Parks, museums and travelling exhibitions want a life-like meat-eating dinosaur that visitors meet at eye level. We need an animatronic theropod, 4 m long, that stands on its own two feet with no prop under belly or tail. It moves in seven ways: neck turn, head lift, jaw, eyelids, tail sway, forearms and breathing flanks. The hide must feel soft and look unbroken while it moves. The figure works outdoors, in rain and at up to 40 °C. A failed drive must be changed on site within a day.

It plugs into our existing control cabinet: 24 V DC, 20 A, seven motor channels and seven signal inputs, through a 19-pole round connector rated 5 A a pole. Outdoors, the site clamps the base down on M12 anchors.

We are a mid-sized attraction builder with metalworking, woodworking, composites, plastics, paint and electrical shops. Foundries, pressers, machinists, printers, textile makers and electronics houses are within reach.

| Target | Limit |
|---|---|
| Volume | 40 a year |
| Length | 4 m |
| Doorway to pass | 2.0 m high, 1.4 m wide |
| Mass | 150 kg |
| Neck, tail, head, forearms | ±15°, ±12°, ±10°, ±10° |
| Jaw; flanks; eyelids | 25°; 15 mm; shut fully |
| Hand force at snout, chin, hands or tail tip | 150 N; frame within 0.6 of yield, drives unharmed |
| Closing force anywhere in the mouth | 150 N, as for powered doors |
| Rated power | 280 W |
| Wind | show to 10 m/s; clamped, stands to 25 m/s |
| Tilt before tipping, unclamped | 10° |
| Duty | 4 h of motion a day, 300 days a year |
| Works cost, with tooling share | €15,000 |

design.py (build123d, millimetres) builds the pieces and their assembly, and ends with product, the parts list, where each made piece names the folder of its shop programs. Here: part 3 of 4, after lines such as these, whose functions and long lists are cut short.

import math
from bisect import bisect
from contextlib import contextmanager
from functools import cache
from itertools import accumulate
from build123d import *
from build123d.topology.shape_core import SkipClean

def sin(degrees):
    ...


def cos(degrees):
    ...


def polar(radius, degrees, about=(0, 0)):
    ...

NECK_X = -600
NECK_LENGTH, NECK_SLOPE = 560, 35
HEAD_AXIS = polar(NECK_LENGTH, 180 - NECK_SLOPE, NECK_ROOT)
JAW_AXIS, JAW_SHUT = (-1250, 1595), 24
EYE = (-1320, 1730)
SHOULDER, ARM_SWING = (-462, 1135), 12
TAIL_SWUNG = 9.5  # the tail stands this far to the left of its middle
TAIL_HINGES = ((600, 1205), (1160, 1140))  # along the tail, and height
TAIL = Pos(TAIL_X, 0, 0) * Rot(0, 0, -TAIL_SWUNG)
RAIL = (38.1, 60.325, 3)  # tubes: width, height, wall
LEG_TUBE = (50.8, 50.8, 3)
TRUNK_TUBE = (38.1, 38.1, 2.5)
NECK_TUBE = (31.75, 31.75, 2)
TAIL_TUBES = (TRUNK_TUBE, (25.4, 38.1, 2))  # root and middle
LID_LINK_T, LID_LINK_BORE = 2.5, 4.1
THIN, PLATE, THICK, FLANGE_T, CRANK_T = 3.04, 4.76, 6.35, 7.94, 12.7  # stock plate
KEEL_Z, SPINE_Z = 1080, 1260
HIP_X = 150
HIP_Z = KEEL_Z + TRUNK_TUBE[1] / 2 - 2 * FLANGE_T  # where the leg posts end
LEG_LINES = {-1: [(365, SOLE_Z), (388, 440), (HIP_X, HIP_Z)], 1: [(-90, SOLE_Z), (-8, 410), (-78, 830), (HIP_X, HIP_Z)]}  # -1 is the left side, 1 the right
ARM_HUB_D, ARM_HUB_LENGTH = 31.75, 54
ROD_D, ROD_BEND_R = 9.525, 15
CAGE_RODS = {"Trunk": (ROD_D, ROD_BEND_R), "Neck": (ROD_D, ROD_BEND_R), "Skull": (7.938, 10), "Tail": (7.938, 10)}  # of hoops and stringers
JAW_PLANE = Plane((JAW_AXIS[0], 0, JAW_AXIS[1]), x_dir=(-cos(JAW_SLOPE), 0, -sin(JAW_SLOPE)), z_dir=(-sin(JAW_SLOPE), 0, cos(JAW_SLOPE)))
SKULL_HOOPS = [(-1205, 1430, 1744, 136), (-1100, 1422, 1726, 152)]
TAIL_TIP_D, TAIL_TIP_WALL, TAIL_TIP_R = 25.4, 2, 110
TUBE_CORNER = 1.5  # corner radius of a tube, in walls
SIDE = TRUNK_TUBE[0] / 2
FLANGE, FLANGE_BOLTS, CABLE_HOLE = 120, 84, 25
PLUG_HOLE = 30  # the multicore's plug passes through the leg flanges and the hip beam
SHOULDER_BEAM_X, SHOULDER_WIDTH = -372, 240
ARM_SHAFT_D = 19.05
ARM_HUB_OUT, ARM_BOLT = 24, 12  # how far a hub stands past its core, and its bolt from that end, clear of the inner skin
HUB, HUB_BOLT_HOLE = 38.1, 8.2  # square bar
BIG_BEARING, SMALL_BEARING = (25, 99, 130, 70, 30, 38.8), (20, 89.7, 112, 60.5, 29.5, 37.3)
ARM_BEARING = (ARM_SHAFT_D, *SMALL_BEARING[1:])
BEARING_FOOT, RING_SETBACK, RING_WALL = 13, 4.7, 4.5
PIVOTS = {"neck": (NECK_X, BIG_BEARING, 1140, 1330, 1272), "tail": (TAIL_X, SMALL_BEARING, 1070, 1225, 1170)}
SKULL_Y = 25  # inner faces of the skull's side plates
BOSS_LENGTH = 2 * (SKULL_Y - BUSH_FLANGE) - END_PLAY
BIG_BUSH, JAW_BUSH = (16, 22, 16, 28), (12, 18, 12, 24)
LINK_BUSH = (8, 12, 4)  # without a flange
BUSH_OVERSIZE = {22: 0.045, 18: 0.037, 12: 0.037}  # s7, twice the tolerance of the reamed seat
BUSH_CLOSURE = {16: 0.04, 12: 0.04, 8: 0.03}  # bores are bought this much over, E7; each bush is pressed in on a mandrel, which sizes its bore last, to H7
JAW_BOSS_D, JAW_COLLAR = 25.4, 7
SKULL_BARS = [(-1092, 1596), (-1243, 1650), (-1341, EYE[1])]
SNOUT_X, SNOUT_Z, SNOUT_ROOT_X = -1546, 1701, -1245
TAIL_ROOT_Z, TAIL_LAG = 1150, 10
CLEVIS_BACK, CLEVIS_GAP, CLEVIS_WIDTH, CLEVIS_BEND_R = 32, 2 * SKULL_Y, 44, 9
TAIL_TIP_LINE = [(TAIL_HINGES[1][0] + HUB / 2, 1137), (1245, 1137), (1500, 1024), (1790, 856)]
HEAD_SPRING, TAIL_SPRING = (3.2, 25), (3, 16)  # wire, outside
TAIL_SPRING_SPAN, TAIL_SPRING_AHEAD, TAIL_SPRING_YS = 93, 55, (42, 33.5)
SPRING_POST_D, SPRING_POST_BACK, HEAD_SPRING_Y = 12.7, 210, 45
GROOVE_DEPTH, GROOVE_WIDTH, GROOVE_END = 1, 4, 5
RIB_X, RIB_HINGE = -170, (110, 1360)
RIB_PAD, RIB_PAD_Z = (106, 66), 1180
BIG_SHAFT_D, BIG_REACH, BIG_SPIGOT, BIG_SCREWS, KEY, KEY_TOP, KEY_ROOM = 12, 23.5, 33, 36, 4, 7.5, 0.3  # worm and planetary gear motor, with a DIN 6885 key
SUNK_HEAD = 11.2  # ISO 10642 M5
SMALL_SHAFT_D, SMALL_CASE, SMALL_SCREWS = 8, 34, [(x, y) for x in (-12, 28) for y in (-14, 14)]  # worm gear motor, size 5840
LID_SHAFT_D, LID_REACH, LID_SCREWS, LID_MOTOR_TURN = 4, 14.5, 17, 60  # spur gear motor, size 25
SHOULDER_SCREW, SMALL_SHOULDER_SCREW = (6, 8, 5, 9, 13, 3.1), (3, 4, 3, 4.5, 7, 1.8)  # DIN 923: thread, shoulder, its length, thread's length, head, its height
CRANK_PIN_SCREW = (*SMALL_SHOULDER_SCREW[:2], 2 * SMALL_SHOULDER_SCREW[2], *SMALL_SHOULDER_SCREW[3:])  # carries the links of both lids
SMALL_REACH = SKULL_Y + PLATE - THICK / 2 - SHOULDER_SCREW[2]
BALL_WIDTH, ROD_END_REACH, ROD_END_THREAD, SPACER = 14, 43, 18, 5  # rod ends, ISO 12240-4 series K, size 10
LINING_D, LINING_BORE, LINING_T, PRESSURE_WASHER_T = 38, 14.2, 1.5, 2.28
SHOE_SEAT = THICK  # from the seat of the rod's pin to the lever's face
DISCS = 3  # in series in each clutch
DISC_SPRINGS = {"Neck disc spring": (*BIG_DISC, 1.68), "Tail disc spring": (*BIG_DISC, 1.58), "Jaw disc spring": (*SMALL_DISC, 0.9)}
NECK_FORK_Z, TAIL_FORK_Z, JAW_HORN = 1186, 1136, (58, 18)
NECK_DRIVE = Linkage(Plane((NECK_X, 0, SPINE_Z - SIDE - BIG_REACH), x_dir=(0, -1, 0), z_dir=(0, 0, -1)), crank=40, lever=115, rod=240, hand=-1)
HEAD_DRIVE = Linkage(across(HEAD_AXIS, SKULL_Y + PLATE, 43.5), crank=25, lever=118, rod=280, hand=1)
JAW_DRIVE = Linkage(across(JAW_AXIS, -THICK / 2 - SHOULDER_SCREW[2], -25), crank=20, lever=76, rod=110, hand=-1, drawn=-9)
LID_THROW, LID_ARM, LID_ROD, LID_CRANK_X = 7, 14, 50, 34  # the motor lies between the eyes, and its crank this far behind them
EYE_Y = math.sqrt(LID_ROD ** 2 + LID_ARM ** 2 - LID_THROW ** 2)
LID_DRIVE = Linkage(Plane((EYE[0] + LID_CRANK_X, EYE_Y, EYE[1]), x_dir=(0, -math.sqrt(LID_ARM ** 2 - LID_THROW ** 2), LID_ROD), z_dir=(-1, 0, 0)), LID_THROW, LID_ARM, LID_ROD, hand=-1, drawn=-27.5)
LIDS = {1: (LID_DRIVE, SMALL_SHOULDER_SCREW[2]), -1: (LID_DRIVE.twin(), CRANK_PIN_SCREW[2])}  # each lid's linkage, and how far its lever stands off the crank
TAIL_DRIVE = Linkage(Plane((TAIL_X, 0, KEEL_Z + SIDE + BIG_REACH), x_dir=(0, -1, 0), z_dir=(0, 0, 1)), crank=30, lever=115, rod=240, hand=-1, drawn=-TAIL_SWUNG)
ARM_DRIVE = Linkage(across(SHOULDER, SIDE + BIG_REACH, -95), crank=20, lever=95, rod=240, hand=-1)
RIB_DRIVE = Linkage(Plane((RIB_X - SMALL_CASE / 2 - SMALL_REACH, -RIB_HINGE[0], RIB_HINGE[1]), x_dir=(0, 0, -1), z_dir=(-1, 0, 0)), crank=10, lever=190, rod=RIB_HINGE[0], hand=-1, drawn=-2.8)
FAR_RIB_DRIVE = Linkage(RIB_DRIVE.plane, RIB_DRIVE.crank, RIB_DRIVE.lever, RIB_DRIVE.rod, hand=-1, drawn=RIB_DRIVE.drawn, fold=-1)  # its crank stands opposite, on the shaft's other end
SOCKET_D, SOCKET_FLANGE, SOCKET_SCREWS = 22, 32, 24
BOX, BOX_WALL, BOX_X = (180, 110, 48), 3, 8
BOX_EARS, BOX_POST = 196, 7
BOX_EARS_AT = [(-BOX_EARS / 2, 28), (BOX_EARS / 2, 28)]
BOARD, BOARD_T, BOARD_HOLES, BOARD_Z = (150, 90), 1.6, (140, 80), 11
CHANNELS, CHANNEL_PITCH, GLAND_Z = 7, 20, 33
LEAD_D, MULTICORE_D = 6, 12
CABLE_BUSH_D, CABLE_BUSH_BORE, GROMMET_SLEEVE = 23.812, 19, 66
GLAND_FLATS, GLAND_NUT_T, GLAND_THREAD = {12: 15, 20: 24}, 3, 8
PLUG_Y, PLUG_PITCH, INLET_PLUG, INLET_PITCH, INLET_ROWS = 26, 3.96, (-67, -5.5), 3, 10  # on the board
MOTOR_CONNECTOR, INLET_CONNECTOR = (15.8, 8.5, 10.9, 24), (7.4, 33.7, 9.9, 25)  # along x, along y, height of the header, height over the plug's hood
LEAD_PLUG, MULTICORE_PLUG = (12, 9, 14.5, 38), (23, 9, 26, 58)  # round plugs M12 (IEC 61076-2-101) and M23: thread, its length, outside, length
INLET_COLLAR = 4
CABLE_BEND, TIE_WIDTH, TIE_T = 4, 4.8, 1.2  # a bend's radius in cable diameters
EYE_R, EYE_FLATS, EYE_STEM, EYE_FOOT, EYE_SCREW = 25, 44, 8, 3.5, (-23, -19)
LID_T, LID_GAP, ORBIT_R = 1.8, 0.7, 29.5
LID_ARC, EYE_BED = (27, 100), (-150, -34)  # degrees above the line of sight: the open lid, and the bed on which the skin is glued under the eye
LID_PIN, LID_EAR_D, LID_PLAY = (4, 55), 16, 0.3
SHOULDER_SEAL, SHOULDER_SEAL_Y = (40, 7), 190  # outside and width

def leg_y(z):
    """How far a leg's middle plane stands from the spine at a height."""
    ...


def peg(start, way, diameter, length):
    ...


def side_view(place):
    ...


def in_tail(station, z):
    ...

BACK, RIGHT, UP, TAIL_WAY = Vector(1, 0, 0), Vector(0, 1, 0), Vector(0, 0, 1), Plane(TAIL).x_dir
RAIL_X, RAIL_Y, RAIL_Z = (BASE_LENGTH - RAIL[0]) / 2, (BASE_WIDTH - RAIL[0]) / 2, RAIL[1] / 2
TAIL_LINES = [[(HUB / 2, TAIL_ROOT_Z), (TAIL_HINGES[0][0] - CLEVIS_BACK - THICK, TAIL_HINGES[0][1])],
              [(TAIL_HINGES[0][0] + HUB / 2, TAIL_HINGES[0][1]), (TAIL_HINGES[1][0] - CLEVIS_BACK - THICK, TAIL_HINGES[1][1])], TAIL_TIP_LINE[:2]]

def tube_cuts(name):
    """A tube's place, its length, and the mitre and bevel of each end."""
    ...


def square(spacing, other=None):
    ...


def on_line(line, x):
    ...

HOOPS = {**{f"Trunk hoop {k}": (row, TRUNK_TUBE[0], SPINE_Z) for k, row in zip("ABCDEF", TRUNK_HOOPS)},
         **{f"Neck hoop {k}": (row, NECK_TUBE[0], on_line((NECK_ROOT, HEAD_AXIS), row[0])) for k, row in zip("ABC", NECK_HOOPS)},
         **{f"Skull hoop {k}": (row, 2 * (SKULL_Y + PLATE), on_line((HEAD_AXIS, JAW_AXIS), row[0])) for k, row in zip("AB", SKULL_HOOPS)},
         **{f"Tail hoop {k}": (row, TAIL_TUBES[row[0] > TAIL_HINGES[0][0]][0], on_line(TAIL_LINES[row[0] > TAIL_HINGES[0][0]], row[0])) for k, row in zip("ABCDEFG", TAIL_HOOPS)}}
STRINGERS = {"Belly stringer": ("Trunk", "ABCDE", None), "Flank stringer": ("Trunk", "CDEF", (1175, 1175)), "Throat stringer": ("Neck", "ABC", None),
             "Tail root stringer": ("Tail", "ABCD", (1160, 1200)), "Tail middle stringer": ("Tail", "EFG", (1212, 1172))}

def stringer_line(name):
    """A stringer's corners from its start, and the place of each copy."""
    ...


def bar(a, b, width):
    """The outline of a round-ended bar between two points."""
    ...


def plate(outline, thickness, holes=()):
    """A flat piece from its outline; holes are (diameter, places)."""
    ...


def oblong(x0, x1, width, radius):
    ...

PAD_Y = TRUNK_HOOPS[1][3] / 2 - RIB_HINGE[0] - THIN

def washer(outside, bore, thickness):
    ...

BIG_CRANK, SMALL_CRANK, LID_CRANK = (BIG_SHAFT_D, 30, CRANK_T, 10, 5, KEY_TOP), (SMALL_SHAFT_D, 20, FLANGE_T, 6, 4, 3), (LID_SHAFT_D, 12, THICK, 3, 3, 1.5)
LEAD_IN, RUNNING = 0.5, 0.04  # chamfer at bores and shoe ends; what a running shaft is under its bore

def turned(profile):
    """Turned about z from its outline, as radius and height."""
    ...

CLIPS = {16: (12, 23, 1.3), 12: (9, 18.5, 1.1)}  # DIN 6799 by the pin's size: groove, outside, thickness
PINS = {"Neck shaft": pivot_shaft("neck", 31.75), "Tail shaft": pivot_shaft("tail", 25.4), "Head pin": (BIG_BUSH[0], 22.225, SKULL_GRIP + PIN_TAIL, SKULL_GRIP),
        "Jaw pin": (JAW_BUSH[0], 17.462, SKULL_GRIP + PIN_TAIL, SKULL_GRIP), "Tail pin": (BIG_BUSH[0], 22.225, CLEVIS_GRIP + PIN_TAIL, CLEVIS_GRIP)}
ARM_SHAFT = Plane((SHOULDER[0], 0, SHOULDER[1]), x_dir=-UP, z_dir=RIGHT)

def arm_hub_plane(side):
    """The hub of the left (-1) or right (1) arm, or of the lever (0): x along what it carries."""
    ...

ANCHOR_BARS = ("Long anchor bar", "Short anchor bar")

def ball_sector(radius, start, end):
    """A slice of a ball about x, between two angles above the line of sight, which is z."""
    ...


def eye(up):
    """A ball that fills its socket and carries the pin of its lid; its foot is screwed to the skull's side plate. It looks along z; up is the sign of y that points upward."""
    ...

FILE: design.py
def make_left_eye():
    return eye(1)


def make_right_eye():
    return eye(-1)


INSERT = (3, 4, 4)  # heat-set: thread, hole, length


def eye_place(side):
    return outward(EYE, EYE_Y, side)


def lid_screw_place(side):
    """On the lever of a lid, where its link is pinned; z points out of the lever."""
    drive, stand_off = LIDS[side]
    return drive.at_pin * Pos(0, 0, stand_off) * Rot(180, 0, 0)


def eyelid(side):
    """An upper lid: a shell round the eye, with an ear at each corner; the rear ear is its lever."""
    pin, inner = (eye_place(side).inverse() * lid_screw_place(side)).position, EYE_FLATS / 2 + LID_PLAY
    with BuildPart() as lid:
        add(ball_sector(EYE_R + LID_GAP + LID_T, *sorted(-side * a for a in LID_ARC)))
        Sphere(EYE_R + LID_GAP, rotation=(0, 90, 0), mode=Mode.SUBTRACT)
        add(peg(BACK * -inner, -BACK, LID_EAR_D, LID_CRANK_X - CRANK_PIN_SCREW[2] - inner))
        with BuildSketch(Plane.YZ.offset(inner)):
            Circle(LID_EAR_D / 2)
            add(bar((0, 0), (pin.Y, pin.Z), 9))
        extrude(amount=pin.X - inner, dir=BACK)
        add([peg(BACK * -LID_CRANK_X, BACK, LID_PIN[0] + LID_PLAY, 2 * LID_CRANK_X), peg(pin, -BACK, INSERT[1], INSERT[2] + 1.2)], mode=Mode.SUBTRACT)
    return lid.part


def make_left_eyelid():
    return eyelid(-1)


def make_right_eyelid():
    return eyelid(1)


MOTOR_PINS = [((k - 1.5) * PLUG_PITCH, 0) for k in range(4)]
INLET_PINS = [(side * INLET_PITCH / 2, (k - (INLET_ROWS - 1) / 2) * INLET_PITCH) for side in (-1, 1) for k in range(INLET_ROWS)]


def make_fuse_board():
    return plate(oblong(-BOARD[0] / 2, BOARD[0] / 2, BOARD[1], 3), BOARD_T, [(3.2, square(*BOARD_HOLES)), (1.7, [(x + pin, PLUG_Y) for x in CHANNEL_XS for pin, _ in MOTOR_PINS]),
                                                                             (1, [Vector(INLET_PLUG) + pin for pin in INLET_PINS])])


# ---------------------------------------------------------------- bought pieces
BIG_LEAD, SMALL_LEAD, LID_LEAD = (46, -16, -75), (95, 0, -SMALL_CASE / 2), (0, 0, -46)  # where each motor has its socket


def socket_nose(at, way, plug=LEAD_PLUG):
    """The threaded, keyed nose of a round socket."""
    thread, length = plug[:2]
    with BuildPart() as nose:
        with BuildSketch(Plane(at, z_dir=way)):
            Circle(thread / 2)
            Circle(thread / 2 - 1.8, mode=Mode.SUBTRACT)
            with Locations((thread / 2 - 2, 0)):
                Rectangle(2, 1.5)
        extrude(amount=length)
    return nose.part


def round_plug(thread, depth, outside, length, cable):
    return turned([(thread / 2, 0), (outside / 2, 0), (outside / 2, length * 0.4), (outside / 2 - 1, length * 0.4), (outside / 2 - 1, length * 0.8), (cable / 2 + 1.5, length), (0, length), (0, depth + 1), (thread / 2, depth + 1)])


def make_lead_plug():
    return round_plug(*LEAD_PLUG, LEAD_D)


def make_multicore_plug():
    return round_plug(*MULTICORE_PLUG, MULTICORE_D)


def make_gear_motor():
    """Motor, worm case and planetary stage; the flange lies at z = 0."""
    with BuildPart() as case:
        with BuildSketch():
            RectangleRounded(47, 47, 5)
        extrude(amount=-52)
        with BuildSketch(Plane.XY.offset(-52)):
            RectangleRounded(56, 56, 6)
        extrude(amount=-46)
        add([peg((-26, 31, -75), BACK, 36, 60), peg((112, 31, -108), UP, 14, 66), peg(BIG_LEAD, -BACK, 16, 20), socket_nose(BIG_LEAD, BACK), peg((0, 0, 0), UP, BIG_SPIGOT, 2)])
        add(Plane((0, 31, -75), z_dir=BACK) * turned([(0, 29), (26, 29), (26, 40), (30, 42), (30, 137), (27, 140), (0, 140)]))
        add([peg((0, 0, 2), -UP, BIG_SHAFT_D + 0.1, 22), *(peg((x, y, 0), -UP, 5, 10) for x, y in square(BIG_SCREWS))], mode=Mode.SUBTRACT)
    return case.part


def make_gear_motor_shaft():
    with BuildPart() as shaft:
        add(turned([(0, -20), (BIG_SHAFT_D / 2, -20), (BIG_SHAFT_D / 2, BIG_REACH - LEAD_IN), (BIG_SHAFT_D / 2 - LEAD_IN, BIG_REACH), (0, BIG_REACH)]))
        with BuildSketch(Plane.YZ), Locations((0, BIG_REACH - 8.5)):
            SlotOverall(15, KEY - 0.02, rotation=90)
        extrude(amount=-KEY_TOP)
    return shaft.part


def small_motor(through):
    with BuildPart() as case:
        with BuildSketch(), Locations((9, 0)):
            RectangleRounded(58, 40, 5)
        extrude(amount=-SMALL_CASE)
        add([peg(SMALL_LEAD, -BACK, 31, 58), socket_nose(SMALL_LEAD, BACK)])
        add([peg((0, 0, 0), -UP, SMALL_SHAFT_D + 0.1, SMALL_CASE if through else 20), *(peg((x, y, 0), -UP, 4, 7) for x, y in SMALL_SCREWS)], mode=Mode.SUBTRACT)
    return case.part


def flatted_shaft(kind, start, end, flats):
    with BuildPart() as shaft:
        add(peg((0, 0, start), UP, kind[0], end - start))
        chamfer(shaft.edges().filter_by(GeomType.CIRCLE), 0.3)
        for z, way in flats:
            with Locations((way * (kind[5] + 2), 0, z)):
                Box(4, kind[0], 2 * kind[2] + 4, mode=Mode.SUBTRACT)
    return shaft.part


def make_jaw_motor():
    return small_motor(False)


def make_jaw_motor_shaft():
    return flatted_shaft(SMALL_CRANK, -20, 21, [(21, -1)])


def make_rib_motor():
    return small_motor(True)


def make_rib_motor_shaft():
    return flatted_shaft(SMALL_CRANK, -SMALL_CASE - 21, 21, [(21, -1), (-SMALL_CASE - 21, 1)])


def make_eyelid_motor():
    with BuildPart() as case:
        add(socket_nose(LID_LEAD, -UP))
        add(turned([(0, LID_LEAD[2]), (12.2, LID_LEAD[2]), (12.2, -19), (12.5, -19), (12.5, 0), (3.5, 0), (3.5, 2.5), (2.05, 2.5), (2.05, -10), (0, -10)]))
        add([peg((k * LID_SCREWS / 2, 0, 0), -UP, 3, 5) for k in (-1, 1)], mode=Mode.SUBTRACT)
    return case.part


def make_eyelid_motor_shaft():
    return flatted_shaft(LID_CRANK, -10, LID_REACH - 0.5, [(LID_REACH, -1)])


def bearing_housing(bearing):
    bore, bolts, length, width, height, _ = bearing
    with BuildPart() as housing:
        with BuildSketch():
            Polygon((0, -length / 2 - 14), (width / 2 + 4, 0), (0, length / 2 + 14), (-width / 2 - 4, 0), align=None)
            SlotOverall(length, width, rotation=90, mode=Mode.INTERSECT)
            SlotOverall(length, length - bolts, rotation=90)
        extrude(amount=BEARING_FOOT)
        add(turned([(0, 1), (width / 2 - 1, 1), (width / 2 - 3, height), (0, height)]))
        Hole(bore / 2 + RING_WALL + 0.05)
        with Locations((0, -bolts / 2), (0, bolts / 2)):
            Hole(11.5 / 2)
    return housing.part


def bearing_ring(bearing):
    r, top = bearing[0] / 2, bearing[5]
    with BuildPart() as ring:
        add(turned([(r + 0.6, RING_SETBACK), (r + RING_WALL, RING_SETBACK), (r + RING_WALL, top), (r + 0.6, top), (r, top - 0.6), (r, RING_SETBACK + 0.6)]))
        add(peg((0, 0, top - 4), -BACK, 6, 2 * r), mode=Mode.SUBTRACT)
    return ring.part


def make_neck_bearing():
    return bearing_housing(BIG_BEARING)


def make_neck_bearing_ring():
    return bearing_ring(BIG_BEARING)


def make_tail_bearing():
    return bearing_housing(SMALL_BEARING)


def make_tail_bearing_ring():
    return bearing_ring(SMALL_BEARING)


def make_arm_bearing():
    return bearing_housing(ARM_BEARING)


def make_arm_bearing_ring():
    return bearing_ring(ARM_BEARING)


def bush(bore, outside, length, flange):
    """The flange, as thick as the wall, stands on z = 0."""
    r, top = (outside + BUSH_OVERSIZE[outside]) / 2, (outside - bore) / 2
    end, inside = top - length, (bore + BUSH_CLOSURE[bore]) / 2
    return turned([(inside, end), (r - 0.4, end), (r, end + 0.4), (r, 0), (flange / 2, 0), (flange / 2, top), (inside + 0.4, top), (inside, top - 0.4)])


def make_hinge_bush():
    return bush(*BIG_BUSH)


def make_jaw_bush():
    return bush(*JAW_BUSH)


def make_link_bush():
    bore, outside, length = LINK_BUSH
    r, inside = (outside + BUSH_OVERSIZE[outside]) / 2, (bore + BUSH_CLOSURE[bore]) / 2
    return turned([(inside, -length / 2), (r - 0.3, -length / 2), (r, 0.3 - length / 2), (r, length / 2), (inside + 0.3, length / 2), (inside, length / 2 - 0.3)])


def make_eyelid_pin():
    with BuildPart() as dowel:
        Cylinder(LID_PIN[0] / 2, LID_PIN[1], align=(Align.CENTER, Align.CENTER, Align.MIN))
        chamfer(dowel.edges().filter_by(GeomType.CIRCLE), 0.4)
    return dowel.part


def make_shoulder_seal():
    lip, outside, width = (ARM_SHAFT_D - RUNNING) / 2, SHOULDER_SEAL[0] / 2, SHOULDER_SEAL[1]
    return turned([(lip + 2, 0), (outside, 0), (outside, width), (outside - 2, width), (outside - 2, 2), (lip + 3, 2), (lip + 1.5, width - 1), (lip - 0.2, width - 1.5)])


def make_rod_end():
    with BuildPart() as eye:
        Cylinder(14, 10.5)
        add(Plane.YZ * turned([(0, 10), (5, 10), (7.5, 18), (7.5, 36), (9.5, 36.5), (9.5, ROD_END_REACH), (5, ROD_END_REACH), (5, ROD_END_REACH - 21), (0, ROD_END_REACH - 21)]))
        Sphere(9.575, mode=Mode.SUBTRACT)
    return eye.part


def make_rod_end_ball():
    with BuildPart() as ball:
        Sphere(9.525)
        Box(20, 20, BALL_WIDTH, mode=Mode.INTERSECT)
        Hole(5.03)
    return ball.part


def stud_length(drive):
    return drive.rod - 2 * (ROD_END_REACH - ROD_END_THREAD)


def shank(size, length):
    return turned([(0, 0), (0, -length), (size / 2 - 0.4, -length), (size / 2, 0.4 - length), (size / 2, 0)])


def make_push_rod():
    return shank(10, stud_length(NECK_DRIVE))


def make_long_push_rod():
    return shank(10, stud_length(HEAD_DRIVE))


def tension_spring(wire, outside, span, seat):
    """Close-wound, with a full loop at each end; the loops hang on two seats, span apart along z."""
    loop = (outside - wire) / 2
    centre = loop - wire / 2 - seat / 2
    with BuildPart() as spring:
        with BuildSketch(Plane.XY.offset(centre + loop - wire / 4)):
            Circle(outside / 2)
        extrude(amount=span - 2 * (centre + loop) + wire / 2)
        add([peg((0, 0, centre + loop + wire), UP, outside - 2 * wire, span - 2 * (centre + loop + wire)), peg((0, loop / 2, 0), UP, loop / 4, span)], mode=Mode.SUBTRACT)
        with Locations((0, 0, centre), (0, 0, span - centre)):
            Torus(loop, wire / 2, rotation=(90, 0, 0))
    return spring.part


HEAD_SPRING_ENDS = [polar(SPRING_POST_BACK, -NECK_SLOPE, HEAD_AXIS), side_view(HEAD_DRIVE.at_pin)]


def make_head_spring():
    return tension_spring(*HEAD_SPRING, math.dist(*HEAD_SPRING_ENDS), SPRING_POST_D - 2 * GROOVE_DEPTH)


def make_tail_spring():
    return tension_spring(*TAIL_SPRING, TAIL_SPRING_SPAN, ROD_D - 2 * GROOVE_DEPTH)


def make_friction_washer():
    return washer(LINING_D, LINING_BORE, LINING_T)


def make_disc_spring(name):
    """As set, with its outer rim on z = 0."""
    outside, bore, thickness, _, height = DISC_SPRINGS[name]
    rim, eye, land = outside / 2, bore / 2, thickness / 2
    return turned([(rim - land, 0), (rim, 0), (rim, thickness), (eye + land, height), (eye, height), (eye, height - thickness)])


HEXAGONS = {5: (8, 3.5, 4.7, 6.2), 6: (10, 4, 5.2, 7), 8: (13, 5.3, 6.8, 9.2), 10: (16, 6.4, 8.4, 11.4), 12: (18, 7.5, 10.8, 14.4)}  # across flats; heights of a bolt's head, a nut's hexagon and a lock nut
CAPS = {3: (5.5, 2.5), 4: (7, 3), 5: (8.5, 4), 10: (16, 8)}  # head, key


def hexagon(flats, start, end):
    with BuildPart() as prism:
        with BuildSketch(Plane.XY.offset(start)):
            RegularPolygon(flats / 2, 6, major_radius=False)
        extrude(amount=end - start)
    return prism.part


def make_bolt(size, length):
    with BuildPart() as bolt:
        add([shank(size, length), hexagon(HEXAGONS[size][0], 0, HEXAGONS[size][1])])
    return bolt.part


def make_screw(size, length):
    with BuildPart() as screw:
        add([shank(size, length), peg((0, 0, 0), UP, CAPS[size][0], size)])
        add(hexagon(CAPS[size][1], 0.45 * size, size), mode=Mode.SUBTRACT)
    return screw.part


def make_countersunk_screw():
    with BuildPart() as screw:
        add([shank(5, 16), turned([(0, 0), (0, -SUNK_HEAD / 2), (SUNK_HEAD / 2, 0)])])
        add(hexagon(3, -2, 0), mode=Mode.SUBTRACT)
    return screw.part


def make_set_screw(size, length):
    with BuildPart() as screw:
        add(shank(size, length))
        add(hexagon(size / 2, -0.39 * length, 0), mode=Mode.SUBTRACT)
    return screw.part


def make_lock_nut(size):
    flats, _, body, height = HEXAGONS[size]
    with BuildPart() as nut:
        add([hexagon(flats, 0, body), peg((0, 0, 0), UP, 0.93 * flats, height)])
        Hole(size / 2)
    return nut.part


def make_threaded_insert():
    thread, outside, length = INSERT
    return turned([(thread / 2, -length), (outside / 2, -length), (outside / 2, 0), (thread / 2, 0)])


def make_jam_nut():
    with BuildPart() as nut:
        add(hexagon(HEXAGONS[10][0], 0, 5))
        Hole(5)
    return nut.part


def make_clip(groove):
    _, outside, thickness = next(c for c in CLIPS.values() if c[0] == groove)
    with BuildPart() as clip:
        with BuildSketch():
            Circle(outside / 2)
            Circle(groove / 2, mode=Mode.SUBTRACT)
            Rectangle(outside, 0.85 * groove, align=(Align.MIN, Align.CENTER), mode=Mode.SUBTRACT)
        extrude(amount=thickness)
    return clip.part


def shoulder_screw(thread, shoulder, long, tip, head, high):
    with BuildPart() as screw:
        add([shank(thread, long + tip), peg((0, 0, 0), -UP, shoulder - RUNNING, long), peg((0, 0, 0), UP, head, high)])
        with Locations((0, 0, high)):
            Box(head, thread / 4, high, mode=Mode.SUBTRACT)
    return screw.part


def make_shoulder_screw():
    return shoulder_screw(*SHOULDER_SCREW)


def make_small_shoulder_screw():
    return shoulder_screw(*SMALL_SHOULDER_SCREW)


def make_crank_pin_screw():
    return shoulder_screw(*CRANK_PIN_SCREW)


def make_tapping_screw():
    return turned([(0, -9.5), (0.3, -9.5), (1.45, -7.2), (1.45, 0), (2.75, 0), (2.75, 1.4), (1.8, 2.4), (0, 2.4)])


def make_socket():
    with BuildPart() as socket:
        add(plate(oblong(-SOCKET_FLANGE / 2, SOCKET_FLANGE / 2, SOCKET_FLANGE, 3), 2.5, [(3.4, square(SOCKET_SCREWS))]))
        add([peg((0, 0, -12), UP, SOCKET_D - 0.4, 12), peg((0, 0, 0), UP, 24, 16)])
        add(peg((0, 0, 6), UP, 20, 10), mode=Mode.SUBTRACT)
        with Locations((0, 10, 10)):
            Box(2.5, 2.5, 10)
    return socket.part


CHANNEL_XS = [(k - (CHANNELS - 1) / 2) * CHANNEL_PITCH for k in range(CHANNELS)]
LID_SCREWS_AT = square(BOX[0] - 2 * BOX_POST, BOX[1] - 2 * BOX_POST)
INLET = Vector(-BOX[0] / 2, INLET_PLUG[1], GLAND_Z - 2)


def make_junction_box():
    with BuildPart() as box:
        with BuildSketch():
            RectangleRounded(*BOX[:2], 6)
        extrude(amount=BOX[2])
        offset(amount=-BOX_WALL, openings=box.faces().sort_by(Axis.Z)[-1])
        add(plate(bar(*BOX_EARS_AT, 16), BOX_WALL, [(5.5, BOX_EARS_AT)]))
        for places, top in ((LID_SCREWS_AT, BOX[2]), (square(*BOARD_HOLES), BOARD_Z)):
            add([peg((x, y, 1), UP, 7 + 3 * (top > BOARD_Z), top - 1) for x, y in places])
            add([peg((x, y, top), -UP, 2.3, 8.5) for x, y in places], mode=Mode.SUBTRACT)
        add([peg(INLET, BACK, 20, 4), *(peg((x, BOX[1] / 2, GLAND_Z), -RIGHT, 12, 4) for x in CHANNEL_XS)], mode=Mode.SUBTRACT)
    return box.part


def make_junction_box_cover():
    return plate(oblong(-BOX[0] / 2, BOX[0] / 2, BOX[1], 6), BOX_WALL, [(3.3, LID_SCREWS_AT)])


def connector_nose(long, wide, high, play):
    """The keyed part of a plug that enters its header."""
    with BuildPart() as nose:
        with BuildSketch(Plane.XY.offset(3)):
            Rectangle(long - 2 - play, wide - 2 - play)
            with Locations((long / 2 - 1, wide / 2 - 1)):
                Rectangle(3 + play, 3 + play, mode=Mode.SUBTRACT)
        extrude(amount=high - 3)
    return nose.part


def header(long, wide, high, pins, pin_size):
    with BuildPart() as shroud:
        with BuildSketch():
            Rectangle(long, wide)
        extrude(amount=high)
        add(connector_nose(long, wide, high, 0), mode=Mode.SUBTRACT)
        with BuildSketch(), Locations(*pins):
            Rectangle(pin_size, pin_size)
        extrude(amount=-2 * BOARD_T)
    return shroud.part


def cable_plug(long, wide, high, top):
    with BuildPart() as hood:
        with BuildSketch(Plane.XY.offset(high)):
            RectangleRounded(long, wide, 1)
        extrude(amount=top - high)
        add(connector_nose(long, wide, high, 0.1))
    return hood.part


def make_motor_header():
    return header(*MOTOR_CONNECTOR[:3], MOTOR_PINS, 1.14)


def make_motor_plug():
    return cable_plug(*MOTOR_CONNECTOR)


def make_inlet_header():
    return header(*INLET_CONNECTOR[:3], INLET_PINS, 0.64)


def make_inlet_plug():
    return cable_plug(*INLET_CONNECTOR)


def make_grommet():
    bore, groove, lip, sheet = MULTICORE_D / 2 + 0.5, PLUG_HOLE / 2, PLUG_HOLE / 2 + 1.5, LEG_TUBE[2]
    return turned([(bore, -GROMMET_SLEEVE), (bore + 1.5, -GROMMET_SLEEVE), (bore + 3, -sheet - 3), (groove - 1, -sheet - 3), (lip, -sheet), (groove, -sheet), (groove, 0), (lip + 2, 0), (lip + 1, 3), (bore, 3)])


def make_lead_gland():
    thread, height = 12, 22
    flats = GLAND_FLATS[thread]
    with BuildPart() as fitting:
        add([hexagon(flats, 0, 3.5), turned([(0, -GLAND_THREAD), (thread / 2, -GLAND_THREAD), (thread / 2, 5.5), (flats * 0.555, 5.5), (flats * 0.555, height - 6), (thread / 2, height), (0, height)])])
        Hole(LEAD_D / 2 + 0.2)
    return fitting.part


def make_inlet_socket():
    with BuildPart() as socket:
        add([peg((0, 0, 0), -UP, 20, GLAND_THREAD), hexagon(GLAND_FLATS[20] + 2, 0, INLET_COLLAR), socket_nose((0, 0, INLET_COLLAR), UP, MULTICORE_PLUG)])
    return socket.part


def make_gland_nut(thread):
    with BuildPart() as nut:
        add(hexagon(GLAND_FLATS[thread], 0, GLAND_NUT_T))
        Hole(thread / 2)
    return nut.part


SPINE_LANE, NECK_LANE, LANE_PITCH = SIDE + ROD_D + LEAD_D / 2 + 0.6, (NECK_TUBE[1] + LEAD_D) / 2 + 0.6, LEAD_D + 1  # the leads' distances from the tubes' middles
SKULL_ROD = CAGE_RODS["Skull"][0]
SKULL_LANE = (SKULL_ROD + LEAD_D) / 2 + 0.6
SKULL_TIE = Vector(SKULL_HOOPS[1][0], SKULL_Y + PLATE + SKULL_ROD / 2, 1670)  # on the rear hoop; it keeps the eyelids' lead outside the right side plate, away from the jaw's crank


def cable_tie(tube, lane):
    """Drawn tight round a tube and the leads that lie on its +x side."""
    with BuildPart() as tie:
        with BuildSketch():
            add(oblong(-tube[0] / 2 - TIE_T, lane + LEAD_D / 2 + 0.3 + TIE_T, tube[1] + 2 * TIE_T, TUBE_CORNER * tube[2] + TIE_T))
            with Locations((lane + LEAD_D, 0)):
                Rectangle(5, 7)
            add(oblong(-tube[0] / 2, lane + LEAD_D / 2 + 0.3, tube[1], TUBE_CORNER * tube[2]), mode=Mode.SUBTRACT)
        extrude(amount=TIE_WIDTH)
    return tie.part


def make_spine_cable_tie():
    return cable_tie(TRUNK_TUBE, SPINE_LANE)


def make_neck_cable_tie():
    return cable_tie(NECK_TUBE, NECK_LANE)


def make_skull_cable_tie():
    return cable_tie((SKULL_ROD, SKULL_ROD, 0.3 * SKULL_ROD), SKULL_LANE)


# ---------------------------------------------------------------- putting it together
places, bodies, joins, order = {}, {"frame": []}, [], []
joints, loops, drives, springs, stops, slings, sockets = [], [], [], [], [], [], {}
benches = [order]


def copy_of(piece, place, body):
    places.setdefault(piece, []).append(place.location if isinstance(place, Plane) else place)
    name = f"{piece}-{len(places[piece])}"
    bodies.setdefault(body, []).append(name)
    return name


def put(names, way, **more):
    """A step of the order; way is the move, or the moves, from the place outward."""
    moves = [Vector(m) for m in (way if isinstance(way, list) else [way])] if way is not None else []
    how = {"path": moves} if moves[1:] else {"from": moves[0].normalized(), "travel": moves[0].length} if moves else {}
    benches[-1].append({"put": names, **how, **more})


def fit(piece, place, body, way=None, **held):
    """Puts one copy in its place; held names the copies that it is welded, glued or pressed to."""
    name = copy_of(piece, place, body)
    put([name], way)
    joins.extend([name, other, kind] for kind, others in held.items() for other in others)
    return name


def fasten(piece, place, body, travel=50, **held):
    """Puts in a screw, nut, bush or pin along its own axis."""
    return fit(piece, place, body, out_of(place) * travel, **held)


def out_of(place):
    return (place if isinstance(place, Plane) else Plane(place)).z_dir


def fit_tube(name, body, way=None, *welded):
    return fit(name, tube_cuts(name)[0], body, way, weld=welded)


@contextmanager
def aside(group, way):
    """What is fitted inside is built up on a bench of its own, and then goes in as one."""
    benches.append([])
    yield
    steps = benches.pop()
    benches[-1].append({"group": group, "steps": steps})
    put(["@" + group], way)


OVER, HERE = Rot(180, 0, 0), Location()


def bolted(size, length, place, grip, body, away=()):
    fit(f"Bolt M{size}x{length}", place, body, [out_of(place) * (length + 2 + 7 * bool(away)), *away])
    fasten(f"Lock nut M{size}", place * Pos(0, 0, -grip) * OVER, body, 25)


def set_screw(size, length, place, seat, body):
    """Bears from -x of the place on what lies seat from its axis."""
    fasten(f"Set screw M{size}x{length}", place * Rot(0, -90, 0) * Pos(0, 0, seat + length), body, 14)


def hinge(name, on, moves, place, **more):
    plane = place if isinstance(place, Plane) else Plane(place)
    joints.append({"name": name, "type": "hinge", "on": on, "moves": moves, "at": plane.origin, "axis": plane.z_dir, **more})


def fit_hoops(names, body, cores, frame=HERE):
    """Welds hoops to their tube or plates, and the stringers into them."""
    for name in names:
        fit(name, frame * Pos(HOOPS[name][0][0], 0, HOOPS[name][2]) * Plane.YZ.location, body, -UP * 450, weld=cores)
    for name, (part, letters, on_flank) in STRINGERS.items():
        (corners, spots), first = stringer_line(name), f"{part} hoop {letters[0]}"
        for spot in (Plane(frame * spot) for spot in spots if first in names):
            along = (spot.from_local_coords(corners[-1]) - spot.origin) * 1.1
            way = [spot.y_dir * (9 if part == "Trunk" else 6), along, spot.y_dir * -300] if on_flank else [UP * 25, RIGHT * HOOPS[first][0][3] / 5, UP * 35, -along]
            fit(name, spot, body, way, weld=[f"{part} hoop {letter}-1" for letter in letters])


def in_side_view(point, y=0):
    """z points to the left."""
    return Pos(point[0], y, point[1]) * Plane.XZ.location


def outward(point, y, side):
    return Plane((point[0], side * y, point[1]), x_dir=BACK, z_dir=RIGHT * side).location


def motor_place(drive, reach, barrel):
    return Plane(drive.at_motor.position - drive.plane.z_dir * reach, x_dir=barrel, z_dir=drive.plane.z_dir).location


def fit_motor(motion, piece, drive, reach, barrel, on, way, swing=0):
    """Sets a gear motor on its plate and screws it down. swing: it is brought in turned by so many degrees."""
    place = motor_place(drive, reach, barrel)
    small = ("Screw M4x10", PLATE, SMALL_SCREWS, SMALL_LEAD, BACK)
    screw, grip, holes, lead, facing = {"Eyelid motor": ("Screw M3x8", PLATE, [(k * LID_SCREWS / 2, 0) for k in (-1, 1)], LID_LEAD, -UP), "Jaw motor": small,
                                        "Rib motor": small}.get(piece, ("Countersunk screw", FLANGE_T, square(BIG_SCREWS), BIG_LEAD, BACK))
    parts = [copy_of(piece, place, on), copy_of(piece + " shaft", drive.at_crank * Pos(0, 0, -reach), motion + " crank")]
    put(parts, way, **({"turn": {"at": place.position, "axis": drive.plane.z_dir, "angle": swing}} if swing else {}))
    for x, y in holes:
        fasten(screw, place * Pos(x, y, grip), on, 17)
    hinge(motion + " crank", on, motion + " crank", place)
    drives.append({"joint": motion, "by": parts, **dict(zip(("rated", "peak", "speed"), MOTIONS[motion][1:]))})
    sockets[motion] = (on, place * Plane(lead, z_dir=facing).location)

def fit_crank(piece, kind, place, body, way=None):
    fit(piece, place * Pos(0, 0, -kind[2]), body, way or out_of(place) * 20)
    set_screw(kind[4], {5: 8, 4: 6, 3: 4}[kind[4]], place * Pos(0, 0, -kind[2] / 2), kind[5], body)


def close_loop(motion, on, moves, drive, height, rod=None, turn=HERE, sense=1):
    """The joint, and the rod that runs to its lever from the crank."""
    rod = rod or motion
    hinge(rod, on, moves, turn * drive.plane.location, range=sorted(sense * end for end in MOTIONS[motion][0]))
    hinge(rod + " crank pin", motion + " crank", rod + " rod", turn * drive.at_rod * Pos(0, 0, height))
    loops.append({"between": [rod + " rod", moves], "at": (turn * drive.at_pin * Pos(0, 0, height)).position, "axis": drive.plane.z_dir})


def fit_shoe(piece, seat, body):
    fasten("Friction washer", seat * Pos(0, 0, -SHOE_SEAT), body, 15)
    fasten(piece, seat, body, 30)


def clamp_shoe(discs, thread, seat, body):
    """From the lever's far side. The nut is drawn up until the link slips at its torque on a spring balance; the friction faces stay dry."""
    back, height = seat * Pos(0, 0, -SHOE_SEAT - PLATE) * OVER, DISC_SPRINGS[discs][-1]
    stack = back * Pos(0, 0, LINING_T + PRESSURE_WASHER_T)
    fasten("Friction washer", back, body, 30)
    fasten("Pressure washer", back * Pos(0, 0, LINING_T), body, 30)
    for k in range(DISCS):
        fit(discs, stack * (Pos(0, 0, (k + 1) * height) * OVER if k % 2 else Pos(0, 0, k * height)), body, out_of(stack) * 30)
    fasten(f"Lock nut M{thread}", stack * Pos(0, 0, DISCS * height), body, 20)


def fit_push_rod(motion, on, moves, drive, lever_t, way, discs=None):
    """discs: the springs of the slip clutch, where the lever has one."""
    height, rod, seat = SPACER + BALL_WIDTH / 2, motion + " rod", drive.at_pin * Pos(0, 0, SPACER)
    ends = [(drive.at_rod, motion + " crank"), (drive.at_rod * Pos(drive.rod, 0) * Rot(0, 0, 180), moves)]
    for place, body in ends:
        if discs and body == moves:
            fit_shoe("Slip shoe", seat, body)
        else:
            fasten("Rod end spacer", place, body, 15)
    with aside(rod, way):
        along = Pos(ROD_END_REACH, 0, height) * Rot(0, 90, 0)
        fit("Push rod" if drive.rod == NECK_DRIVE.rod else "Long push rod", drive.at_rod * along * Pos(0, 0, -ROD_END_THREAD) * OVER, rod)
        for place, body in ends:
            fit("Jam nut", place * along, rod, -Plane(place).x_dir * 40)
            put([copy_of("Rod end", place * Pos(0, 0, height), rod), copy_of("Rod end ball", place * Pos(0, 0, height), body)], -Plane(place).x_dir * 40)
    for (place, body), (kind, length) in zip(ends, (("Screw", 30), ("Bolt", 50) if discs else ("Screw", 40))):
        fasten(f"{kind} M10x{length}", place * Pos(0, 0, SPACER + BALL_WIDTH), body, length + 2)
    if discs:
        clamp_shoe(discs, 10, seat, moves)
    else:
        fasten("Lock nut M10", drive.at_pin * Pos(0, 0, -lever_t) * OVER, moves, 20)
    close_loop(motion, on, moves, drive, height)


def fit_flat_link(motion, on, moves, drive, way, rod=None, turn=HERE):
    """The link runs between the crank and the lever, on a shoulder screw in each."""
    gap, place = SHOULDER_SCREW[2], turn * drive.at_rod
    with aside(body := (rod or motion) + " rod", way):
        strap = fit("Flat link", place * Pos(0, 0, (gap - PLATE) / 2), body)
        for x in (0, drive.rod):
            fasten("Link bush", place * Pos(x, 0, gap / 2), body, press=[strap])
    fit("Shoulder screw", place * Pos(0, 0, gap), motion + " crank", [out_of(place) * 15, *way])
    fasten("Shoulder screw", place * Pos(drive.rod, 0) * OVER, moves, 15)
    close_loop(motion, on, moves, drive, gap / 2, rod, turn)


def fit_bearing(piece, bearing, place, plate_t, moves, way, bolts_away=()):
    put([copy_of(piece, place, "frame"), copy_of(piece + " ring", place, moves)], way)
    for k in (-1, 1):
        bolted(10, 35, place * Pos(0, k * bearing[1] / 2, -plate_t) * OVER, BEARING_FOOT + plate_t, "frame", bolts_away)


def bearing_faces(pivot):
    x, _, low, top, _ = PIVOTS[pivot]
    return [Plane((x, 0, z), x_dir=BACK * -x, z_dir=way).location for z, way in ((low, UP), (top, -UP))]


def fit_pivot_shaft(pivot, body, turn):
    x, bearing, _, top, bolt = PIVOTS[pivot]
    fasten(pivot.capitalize() + " shaft", Pos(x, 0, top - RING_SETBACK) * turn, body, 250)
    bolted(8, 50, Pos(x, 0, bolt) * turn * outward((0, 0), HUB / 2, 1), HUB, body)
    for face in bearing_faces(pivot):
        set_screw(6, 6, face * Pos(0, 0, bearing[5] - 4), (bearing[0] - RUNNING) / 2, body)


def fit_pin(piece, place, body):
    size, _, length, grip = PINS[piece]
    fasten(piece, place, body, length + 10)
    fit(f"Clip {CLIPS[size][0]}", place * Pos(0, 0, -grip - CLIPS[size][2]), body, Plane(place).x_dir * -30)


# Range from the pose as drawn; rated and peak torque at the joint (the gear motor's, times the linkage's least ratio); mean degrees a second.
# The drivers of neck and tail are set to 17 rpm: the tail's middle link then lags 5 of its 10 degrees, and the drives give 5 and 11 N m to speed them up.
# At the ends of their strokes the sleeves ask 10 N m more of each, and 5 of the head lift; the two flanks ask 22.
# The jaw's crank passes its dead centre before any tooth reaches the opposite gum.
MOTIONS = {"neck turn": ((-20, 20), 28, 42, 23), "head lift": ((-12, 12), 56, 70, 10.5), "jaw": ((-6, JAW_SHUT), 8.8, 18, 40), "eyelids": ((-1, 55), 0.29, 0.77, 240),
           "tail sway": ((TAIL_SWUNG - 15, TAIL_SWUNG + 15), 37, 56, 17), "forearms": ((-ARM_SWING, ARM_SWING), 47, 70, 17), "breathing": ((0, 5.6), 75, 130, 2.4)}
DOWN_THE_NECK = Vector(cos(NECK_SLOPE), 0, -sin(NECK_SLOPE))
OTHER_FLANK = Pos(RIB_X, 0) * Rot(0, 0, 180) * Pos(-RIB_X, 0)
RIB_FACE = SHOULDER_SCREW[2] + THICK
SIDES = ((-1, "left"), (1, "right"))
BOX_PLACE = Plane((BOX_X, SIDE - 5, (KEEL_Z + SPINE_Z) / 2), x_dir=BACK, z_dir=RIGHT).location * Rot(0, 0, 180)
INLET_PLACE = BOX_PLACE * Plane(INLET, z_dir=-BACK).location


def weld_stand():
    left = fit_tube("Left rail", "frame")
    ends = [fit_tube(name, "frame", UP * 100, left) for name in ("Front rail", "Cross rail", "Rear rail")]
    right = fit_tube("Right rail", "frame", UP * 100, *ends)
    for side, last, posts in ((-1, left, ("Left ankle post", "Left leg post")), (1, right, ("Right ankle post", "Right shin post", "Right thigh post"))):
        last = fit("Foot plate", Pos(LEG_LINES[side][0][0], side * RAIL_Y, RAIL[1]), "frame", UP * 100, weld=[last])
        if side > 0:
            fit("Cable bush", Pos(LEG_LINES[side][0][0], RAIL_Y, RAIL[1] - RAIL[2]), "frame", UP * 100, weld=[last])
        for post in posts:
            last = fit_tube(post, "frame", UP * 100, last)
        fit("Leg flange", Pos(HIP_X, side * leg_y(HIP_Z), HIP_Z), "frame", UP * 100, weld=[last])


def weld_trunk():
    with aside("trunk frame", UP * 500):
        keel = fit_tube("Trunk rail", "frame")
        hip = fit_tube("Hip beam", "frame", UP * 100, keel)
        for side in (-1, 1):
            fit("Leg flange", Pos(HIP_X, side * leg_y(HIP_Z), HIP_Z + FLANGE_T), "frame", -UP * 100, weld=[hip])
            fit("Gusset", Plane((HIP_X + side * PLATE / 2, side * SIDE, KEEL_Z + SIDE), x_dir=RIGHT * side, z_dir=BACK * -side), "frame", -UP * 100, weld=[hip, keel])
        strut = fit_tube("Hip strut", "frame", UP * 100, hip)
        spine = fit("Trunk rail", Pos(0, 0, SPINE_Z - KEEL_Z) * tube_cuts("Trunk rail")[0], "frame", UP * 100, weld=[strut])
        for pivot, name, way in (("neck", "Front post", -BACK), ("tail", "Rear post", BACK)):
            post = fit_tube(name, "frame", way * 100, keel, spine)
            for face in bearing_faces(pivot):
                fit(pivot.capitalize() + " bearing plate", face * Pos(0, 0, -FLANGE_T), "frame", way * 100, weld=[post])
        fit("Box plate", BOX_PLACE * Pos(0, 0, -THIN), "frame", RIGHT * 200, weld=[keel, spine])
        fit_hoops([n for n in HOOPS if n.startswith("Trunk")], "frame", [spine])
        beam = fit_tube("Shoulder beam", "frame", RIGHT * 300, keel)
        for y in (-SHOULDER_WIDTH / 2, SHOULDER_WIDTH / 2 + THICK):
            fit("Shoulder plate", in_side_view(SHOULDER, y), "frame", -BACK * 300, weld=[beam])
        fit("Motor shelf", motor_place(NECK_DRIVE, BIG_REACH, RIGHT), "frame", -RIGHT * 200, weld=[spine])
        fit("Motor shelf", motor_place(TAIL_DRIVE, BIG_REACH, RIGHT), "frame", -RIGHT * 200, weld=[keel])
        fit("Arm motor plate", motor_place(ARM_DRIVE, BIG_REACH, UP), "frame", RIGHT * 200, weld=[keel])
        fit("Rib motor plate", motor_place(RIB_DRIVE, SMALL_REACH, -RIGHT), "frame", -RIGHT * 200, weld=[keel, spine])
        for turn in (HERE, OTHER_FLANK):
            at = RIB_DRIVE.plane.offset(RIB_FACE + (SHOULDER_SCREW[2] + PLATE) / 2).origin
            mast = fit("Rib mast", turn * Pos(at) * Plane.YZ.location, "frame", UP * 100, weld=[spine])
            fit("Link bush", turn * Pos(at) * Plane.YZ.offset(PLATE / 2).location, "frame", [Plane(turn).x_dir * 15, UP * 150], press=[mast])
    for side in (-1, 1):
        for x, y in square(FLANGE_BOLTS):
            bolted(12, 35, Pos(HIP_X + x, side * leg_y(HIP_Z) + y, HIP_Z + 2 * FLANGE_T), 2 * FLANGE_T, "frame")
    for pivot, way in (("neck", -BACK), ("tail", BACK)):
        for face in bearing_faces(pivot):
            fit_bearing(pivot.capitalize() + " bearing", PIVOTS[pivot][1], face, FLANGE_T, pivot, way * 120)


def build_neck():
    _, bearing, low, _, _ = PIVOTS["neck"]
    with aside("neck frame", -BACK * 200):
        block = fit("Neck hub", Pos(NECK_X, 0, low + bearing[5]), "neck")
        beam = fit_tube("Neck beam", "neck", -BACK * 100, block)
        for y in (-NECK_TUBE[0] / 2, NECK_TUBE[0] / 2 + THIN):
            fit("Neck gusset", in_side_view(side_view(tube_cuts("Neck beam")[0]), y), "neck", RIGHT * 5 * y, weld=[block, beam])
        fit("Neck stop fork", Pos(NECK_X, 0, NECK_FORK_Z), "neck", BACK * 100, weld=[block])
        fit("Swing lever", NECK_DRIVE.at_lever * Pos(0, 0, SPACER - SHOE_SEAT - PLATE), "neck", -RIGHT * 100, weld=[block])
        boss = fit("Hinge boss", in_side_view(HEAD_AXIS, BOSS_LENGTH / 2) * Rot(0, 0, -NECK_SLOPE), "neck", DOWN_THE_NECK * -100, weld=[beam])
        fit("Head motor plate", motor_place(HEAD_DRIVE, BIG_REACH, DOWN_THE_NECK) * Rot(0, 0, 90), "neck", UP * 100, weld=[beam])
        fit("Neck anchor post", in_side_view(HEAD_SPRING_ENDS[0]), "neck", -RIGHT * 100, weld=[beam])
        fit_hoops([n for n in HOOPS if n.startswith("Neck")], "neck", [beam])
        for side in (-1, 1):
            fasten("Hinge bush", outward(HEAD_AXIS, BOSS_LENGTH / 2, side), "neck", press=[boss])
    fit_pivot_shaft("neck", "neck", HERE)
    fit_motor("neck turn", "Gear motor", NECK_DRIVE, BIG_REACH, RIGHT, "frame", UP * 250)
    fit_crank("Neck crank", BIG_CRANK, NECK_DRIVE.at_crank, "neck turn crank")
    fit_push_rod("neck turn", "frame", "neck", NECK_DRIVE, PLATE, [-UP * 3, -RIGHT * 15, -BACK * 300, -RIGHT * 200], "Neck disc spring")
    fit_motor("head lift", "Lift motor", HEAD_DRIVE, BIG_REACH, DOWN_THE_NECK, "neck", -RIGHT * 200, 55)
    fit_crank("Head crank", BIG_CRANK, HEAD_DRIVE.at_crank, "head lift crank")


def hang_spring(piece, start, end, sideways_way):
    """start and end are a body and the middle of the groove on it."""
    name = copy_of(piece, Plane(start[1], x_dir=sideways_way.cross(end[1] - start[1]), z_dir=end[1] - start[1]), start[0])
    put([name], sideways_way * 40)
    springs.append({"copy": name, "from": start, "to": end})


def fit_eyes(cheeks):
    """One crank pin pushes the link of one lid and pulls that of the other, so both shut together."""
    gap, names = SMALL_SHOULDER_SCREW[2], {-1: ("left lid", "left lid"), 1: ("eyelids", "right lid")}
    fit_motor("eyelids", "Eyelid motor", LID_DRIVE, LID_REACH, Vector(0, *polar(1, LID_MOTOR_TURN)), "head", [BACK * 16, UP * 60])
    with aside("eyelid linkage", [-BACK * 7, UP * 60]):
        fit("Eyelid crank", LID_DRIVE.at_crank * Pos(0, 0, -THICK), "eyelids crank")
        for side, (drive, stand_off) in LIDS.items():
            fasten("Eyelid link", drive.at_rod * Pos(0, 0, stand_off - (gap + LID_LINK_T) / 2), names[side][0] + " rod")
        fasten("Crank pin screw", LID_DRIVE.at_rod * Pos(0, 0, CRANK_PIN_SCREW[2]), "eyelids crank")
    set_screw(3, 4, LID_DRIVE.at_crank * Pos(0, 0, -THICK / 2), LID_CRANK[5], "eyelids crank")
    for (side, word), cheek in zip(SIDES, cheeks):
        (joint, body), (drive, stand_off), place = names[side], LIDS[side], eye_place(side)
        ball = fasten(f"{word.capitalize()} eye", place, "head", glue=[cheek])
        fasten("Screw M3x8", outward(tuple(Vector(EYE) + EYE_SCREW), SKULL_Y + PLATE + EYE_FOOT, side), "head")
        with aside(body, UP * 60):
            lid = fit(f"{word.capitalize()} eyelid", place, body)
            fasten("Threaded insert", lid_screw_place(side), body, 10, press=[lid])
        fit("Eyelid pin", place * Plane.YZ.offset(-LID_PIN[1] / 2).location, "head", -BACK * 70, glue=[ball])
        fasten("Small shoulder screw", lid_screw_place(side) * Pos(0, 0, gap), body, 15)
        close_loop("eyelids", "head", body, drive, stand_off - gap / 2, joint, sense=side)


def build_head():
    with aside("head", -BACK * 300):
        left = fit("Skull plate", in_side_view(HEAD_AXIS, -SKULL_Y), "head")
        fit("Skull anchor post", in_side_view(HEAD_SPRING_ENDS[1]), "head", -RIGHT * 50, weld=[left])
        bars = [fit("Skull bar", in_side_view(at), "head", RIGHT * 60, weld=[left]) for at in SKULL_BARS]
        bars.append(fit("Eyelid motor plate", motor_place(LID_DRIVE, LID_REACH, RIGHT) * OVER * Pos(0, 0, -PLATE), "head", RIGHT * 60, weld=[left]))
        right = fit("Skull plate", in_side_view(HEAD_AXIS, SKULL_Y + PLATE), "head", RIGHT * 60, weld=bars)
        snout = fit("Snout rim", Pos(SNOUT_ROOT_X, 0, SNOUT_Z) * Rot(0, 0, 180), "head", -BACK * 100, weld=[left, right])
        fit("Snout ridge", in_side_view((SNOUT_X, SNOUT_Z)), "head", UP * 60, weld=[snout, bars[2]])
        fit_hoops([n for n in HOOPS if n.startswith("Skull")], "head", [left, right])
        fit_motor("jaw", "Jaw motor", JAW_DRIVE, SMALL_REACH, -UP, "head", -RIGHT * 80)
        fit_crank("Jaw crank", SMALL_CRANK, JAW_DRIVE.at_crank, "jaw crank", [RIGHT * 12, UP * 120])
        with aside("jaw frame", [-UP * 45, -BACK * 450]):
            boss = fit("Jaw boss", in_side_view(JAW_AXIS, BOSS_LENGTH / 2), "jaw")
            blade = fit("Jaw blade", in_side_view(JAW_AXIS, THICK / 2), "jaw", RIGHT * 50, weld=[boss])
            fit("Jaw lever", JAW_DRIVE.at_lever * Pos(0, 0, SHOULDER_SCREW[2] + SHOE_SEAT), "jaw", RIGHT * 50, weld=[boss, blade])
            fit("Jaw rim", JAW_PLANE.location * Pos(JAW_BOSS_D / 2, 0), "jaw", JAW_PLANE.x_dir * 50, weld=[boss, blade])
            for side in (-1, 1):
                fasten("Jaw bush", outward(JAW_AXIS, BOSS_LENGTH / 2, side), "jaw", press=[boss])
            seat = JAW_DRIVE.at_pin * Pos(0, 0, SHOULDER_SCREW[2]) * OVER
            fit_shoe("Jaw slip shoe", seat, "jaw")
            clamp_shoe("Jaw disc spring", SHOULDER_SCREW[0], seat, "jaw")
        fit_pin("Jaw pin", outward(JAW_AXIS, SKULL_Y + PLATE, 1), "head")
        fit_flat_link("jaw", "head", "jaw", JAW_DRIVE, [UP * 200])
        fit_eyes([left, right])
    fit_pin("Head pin", outward(HEAD_AXIS, SKULL_Y + PLATE, 1), "head")
    fit_push_rod("head lift", "neck", "head", HEAD_DRIVE, PLATE, [RIGHT * 4, Plane(HEAD_DRIVE.at_rod).x_dir * 290, RIGHT * 150])
    hang_spring("Head spring", *((body, Vector(x, -HEAD_SPRING_Y, z)) for body, (x, z) in zip(("neck", "head"), HEAD_SPRING_ENDS)), -RIGHT)


def tail_anchors(k):
    """The two bars across the tail on which the springs of hinge k hang: they lie on the link ahead and on the link behind."""
    def above(link, station):
        (ax, az), (bx, bz) = TAIL_LINES[link]
        return (station, on_line(TAIL_LINES[link], station) + ((TAIL_TIP_D if link == 2 else TAIL_TUBES[link][1]) + ROD_D) / 2 * math.hypot(1, (bz - az) / (bx - ax)))
    ahead = behind = above(k, TAIL_HINGES[k][0] - TAIL_SPRING_AHEAD)
    for _ in range(6):
        behind = above(k + 1, ahead[0] + math.sqrt(TAIL_SPRING_SPAN ** 2 - (behind[1] - ahead[1]) ** 2))
    return ahead, behind


TAIL_LINKS = ("tail", "tail middle", "tail tip")


def build_tail():
    _, bearing, low, _, _ = PIVOTS["tail"]
    pivots = [TAIL * Pos(station, 0, z) for station, z in TAIL_HINGES]
    for k, body in enumerate(TAIL_LINKS):
        with aside(body + " frame", TAIL_WAY * 150):
            block = fit("Hinge boss", pivots[k - 1] * Pos(0, 0, -BOSS_LENGTH / 2), body) if k else fit("Tail hub", TAIL * Pos(0, 0, low + bearing[5]), body)
            if k < 2:
                core = fit_tube(("Tail root tube", "Tail middle tube")[k], body, TAIL_WAY * 100, block)
                fit_hoops([f"Tail hoop {letter}" for letter in ("ABCD", "EFG")[k]], body, [core], TAIL)
                with aside(body + " clevis", TAIL_WAY * 100):
                    fork = fit("Tail clevis", pivots[k], body, weld=[core])
                    fit("Tail stop", pivots[k] * Pos(0, 0, -CRANK_T / 2), body, TAIL_WAY * 100, weld=[fork])
                fit(ANCHOR_BARS[k], TAIL * in_side_view(tail_anchors(k)[0]), body, UP * 100, weld=[core])
            else:
                core = fit("Tail tip tube", TAIL * in_side_view(TAIL_TIP_LINE[0]), body, TAIL_WAY * 100, weld=[block])
            if k:
                fit(ANCHOR_BARS[k - 1], TAIL * in_side_view(tail_anchors(k - 1)[1]), body, UP * 100, weld=[core])
                for turn in (HERE, OVER):
                    fasten("Hinge bush", pivots[k - 1] * turn * Pos(0, 0, BOSS_LENGTH / 2), body, press=[block])
            else:
                fit("Tail stop fork", TAIL * Pos(0, 0, TAIL_FORK_Z) * Rot(0, 0, 180), body, TAIL_WAY * -100, weld=[block])
                fit("Swing lever", TAIL_DRIVE.at_lever * Pos(0, 0, SPACER - SHOE_SEAT - PLATE), body, -RIGHT * 100, weld=[block])
        if not k:
            fit_pivot_shaft("tail", body, Rot(0, 0, -TAIL_SWUNG))
            fit_motor("tail sway", "Gear motor", TAIL_DRIVE, BIG_REACH, BACK, "frame", [-UP * 25, -BACK * 150, -UP * 50, -BACK * 75, -UP * 400])
            fit_crank("Tail crank", BIG_CRANK, TAIL_DRIVE.at_crank, "tail sway crank")
            fit_push_rod("tail sway", "frame", body, TAIL_DRIVE, PLATE, [UP * 3, BACK * 132, -RIGHT * 200], "Tail disc spring")
            continue
        fit_pin("Tail pin", pivots[k - 1] * Pos(0, 0, CLEVIS_GAP / 2 + THICK) * Rot(0, 0, 90), TAIL_LINKS[k - 1])
        hinge(body + " lag", TAIL_LINKS[k - 1], body, pivots[k - 1], range=(-TAIL_LAG, TAIL_LAG))
        stops.extend({"joint": body + " lag", "at": end, "between": [block, f"Tail stop-{k}"]} for end in (-TAIL_LAG, TAIL_LAG))
        for side in (-1, 1):
            way = Plane(TAIL).y_dir * side
            hang_spring("Tail spring", *((link, in_tail(*at) + way * TAIL_SPRING_YS[k - 1]) for link, at in zip(TAIL_LINKS[k - 1:], tail_anchors(k - 1))), way)


def fit_arm_bolt(side):
    bolted(6, 40, arm_hub_plane(side).location * outward((0, ARM_BOLT), ARM_HUB_D / 2, -1), ARM_HUB_D, "arms")


def build_shoulders():
    faces = [outward(SHOULDER, SHOULDER_WIDTH / 2 + THICK, side) * Rot(0, 0, -side * 90) for side in (-1, 1)]
    for face in faces:
        fit_bearing("Arm bearing", ARM_BEARING, face, THICK, "arms", [-BACK * 30, out_of(face) * 150], [-BACK * 400])
    with aside("arm lever", -UP * 300):
        block = fit("Arm hub", arm_hub_plane(0), "arms")
        fit("Arm lever", ARM_DRIVE.at_lever * Pos(0, 0, -THICK), "arms", -UP * 100, weld=[block])
    fit("Arm shaft", ARM_SHAFT, "arms", RIGHT * 600)
    fit_arm_bolt(0)
    for face in faces:
        set_screw(6, 6, face * Pos(0, 0, ARM_BEARING[5] - 4), (ARM_SHAFT_D - RUNNING) / 2, "arms")
    fit_motor("forearms", "Gear motor", ARM_DRIVE, BIG_REACH, BACK, "frame", -RIGHT * 300)
    fit_crank("Arm crank", BIG_CRANK, ARM_DRIVE.at_crank, "forearms crank")
    fit_push_rod("forearms", "frame", "arms", ARM_DRIVE, THICK, [RIGHT * 4, -BACK * 260, -UP * 200])


def build_ribs():
    fit_motor("breathing", "Rib motor", RIB_DRIVE, SMALL_REACH, -RIGHT, "frame", [BACK * 23, -RIGHT * 250])
    for side, turn, name, body, drive in ((-1, HERE, "breathing", "left ribs", RIB_DRIVE), (1, OTHER_FLANK, "right flank", "right ribs", FAR_RIB_DRIVE)):
        face = turn * drive.plane.location
        fit_crank("Rib crank", SMALL_CRANK, turn * drive.at_crank, "breathing crank")
        with aside(body, RIGHT * side * 200):
            rib = fit("Rib", face * Pos(0, 0, SHOULDER_SCREW[2]), body)
            fit("Rib panel", outward(((face * Pos(0, 0, RIB_FACE - THICK / 2)).position.X, RIB_PAD_Z), RIB_HINGE[0] + PAD_Y, side), body, RIGHT * side * 50, weld=[rib])
        fasten("Shoulder screw", face * Pos(0, 0, RIB_FACE + SHOULDER_SCREW[2]), body, 20)
        fit_flat_link("breathing", "frame", body, drive, [-UP * 45, RIGHT * side * 250], name, turn)
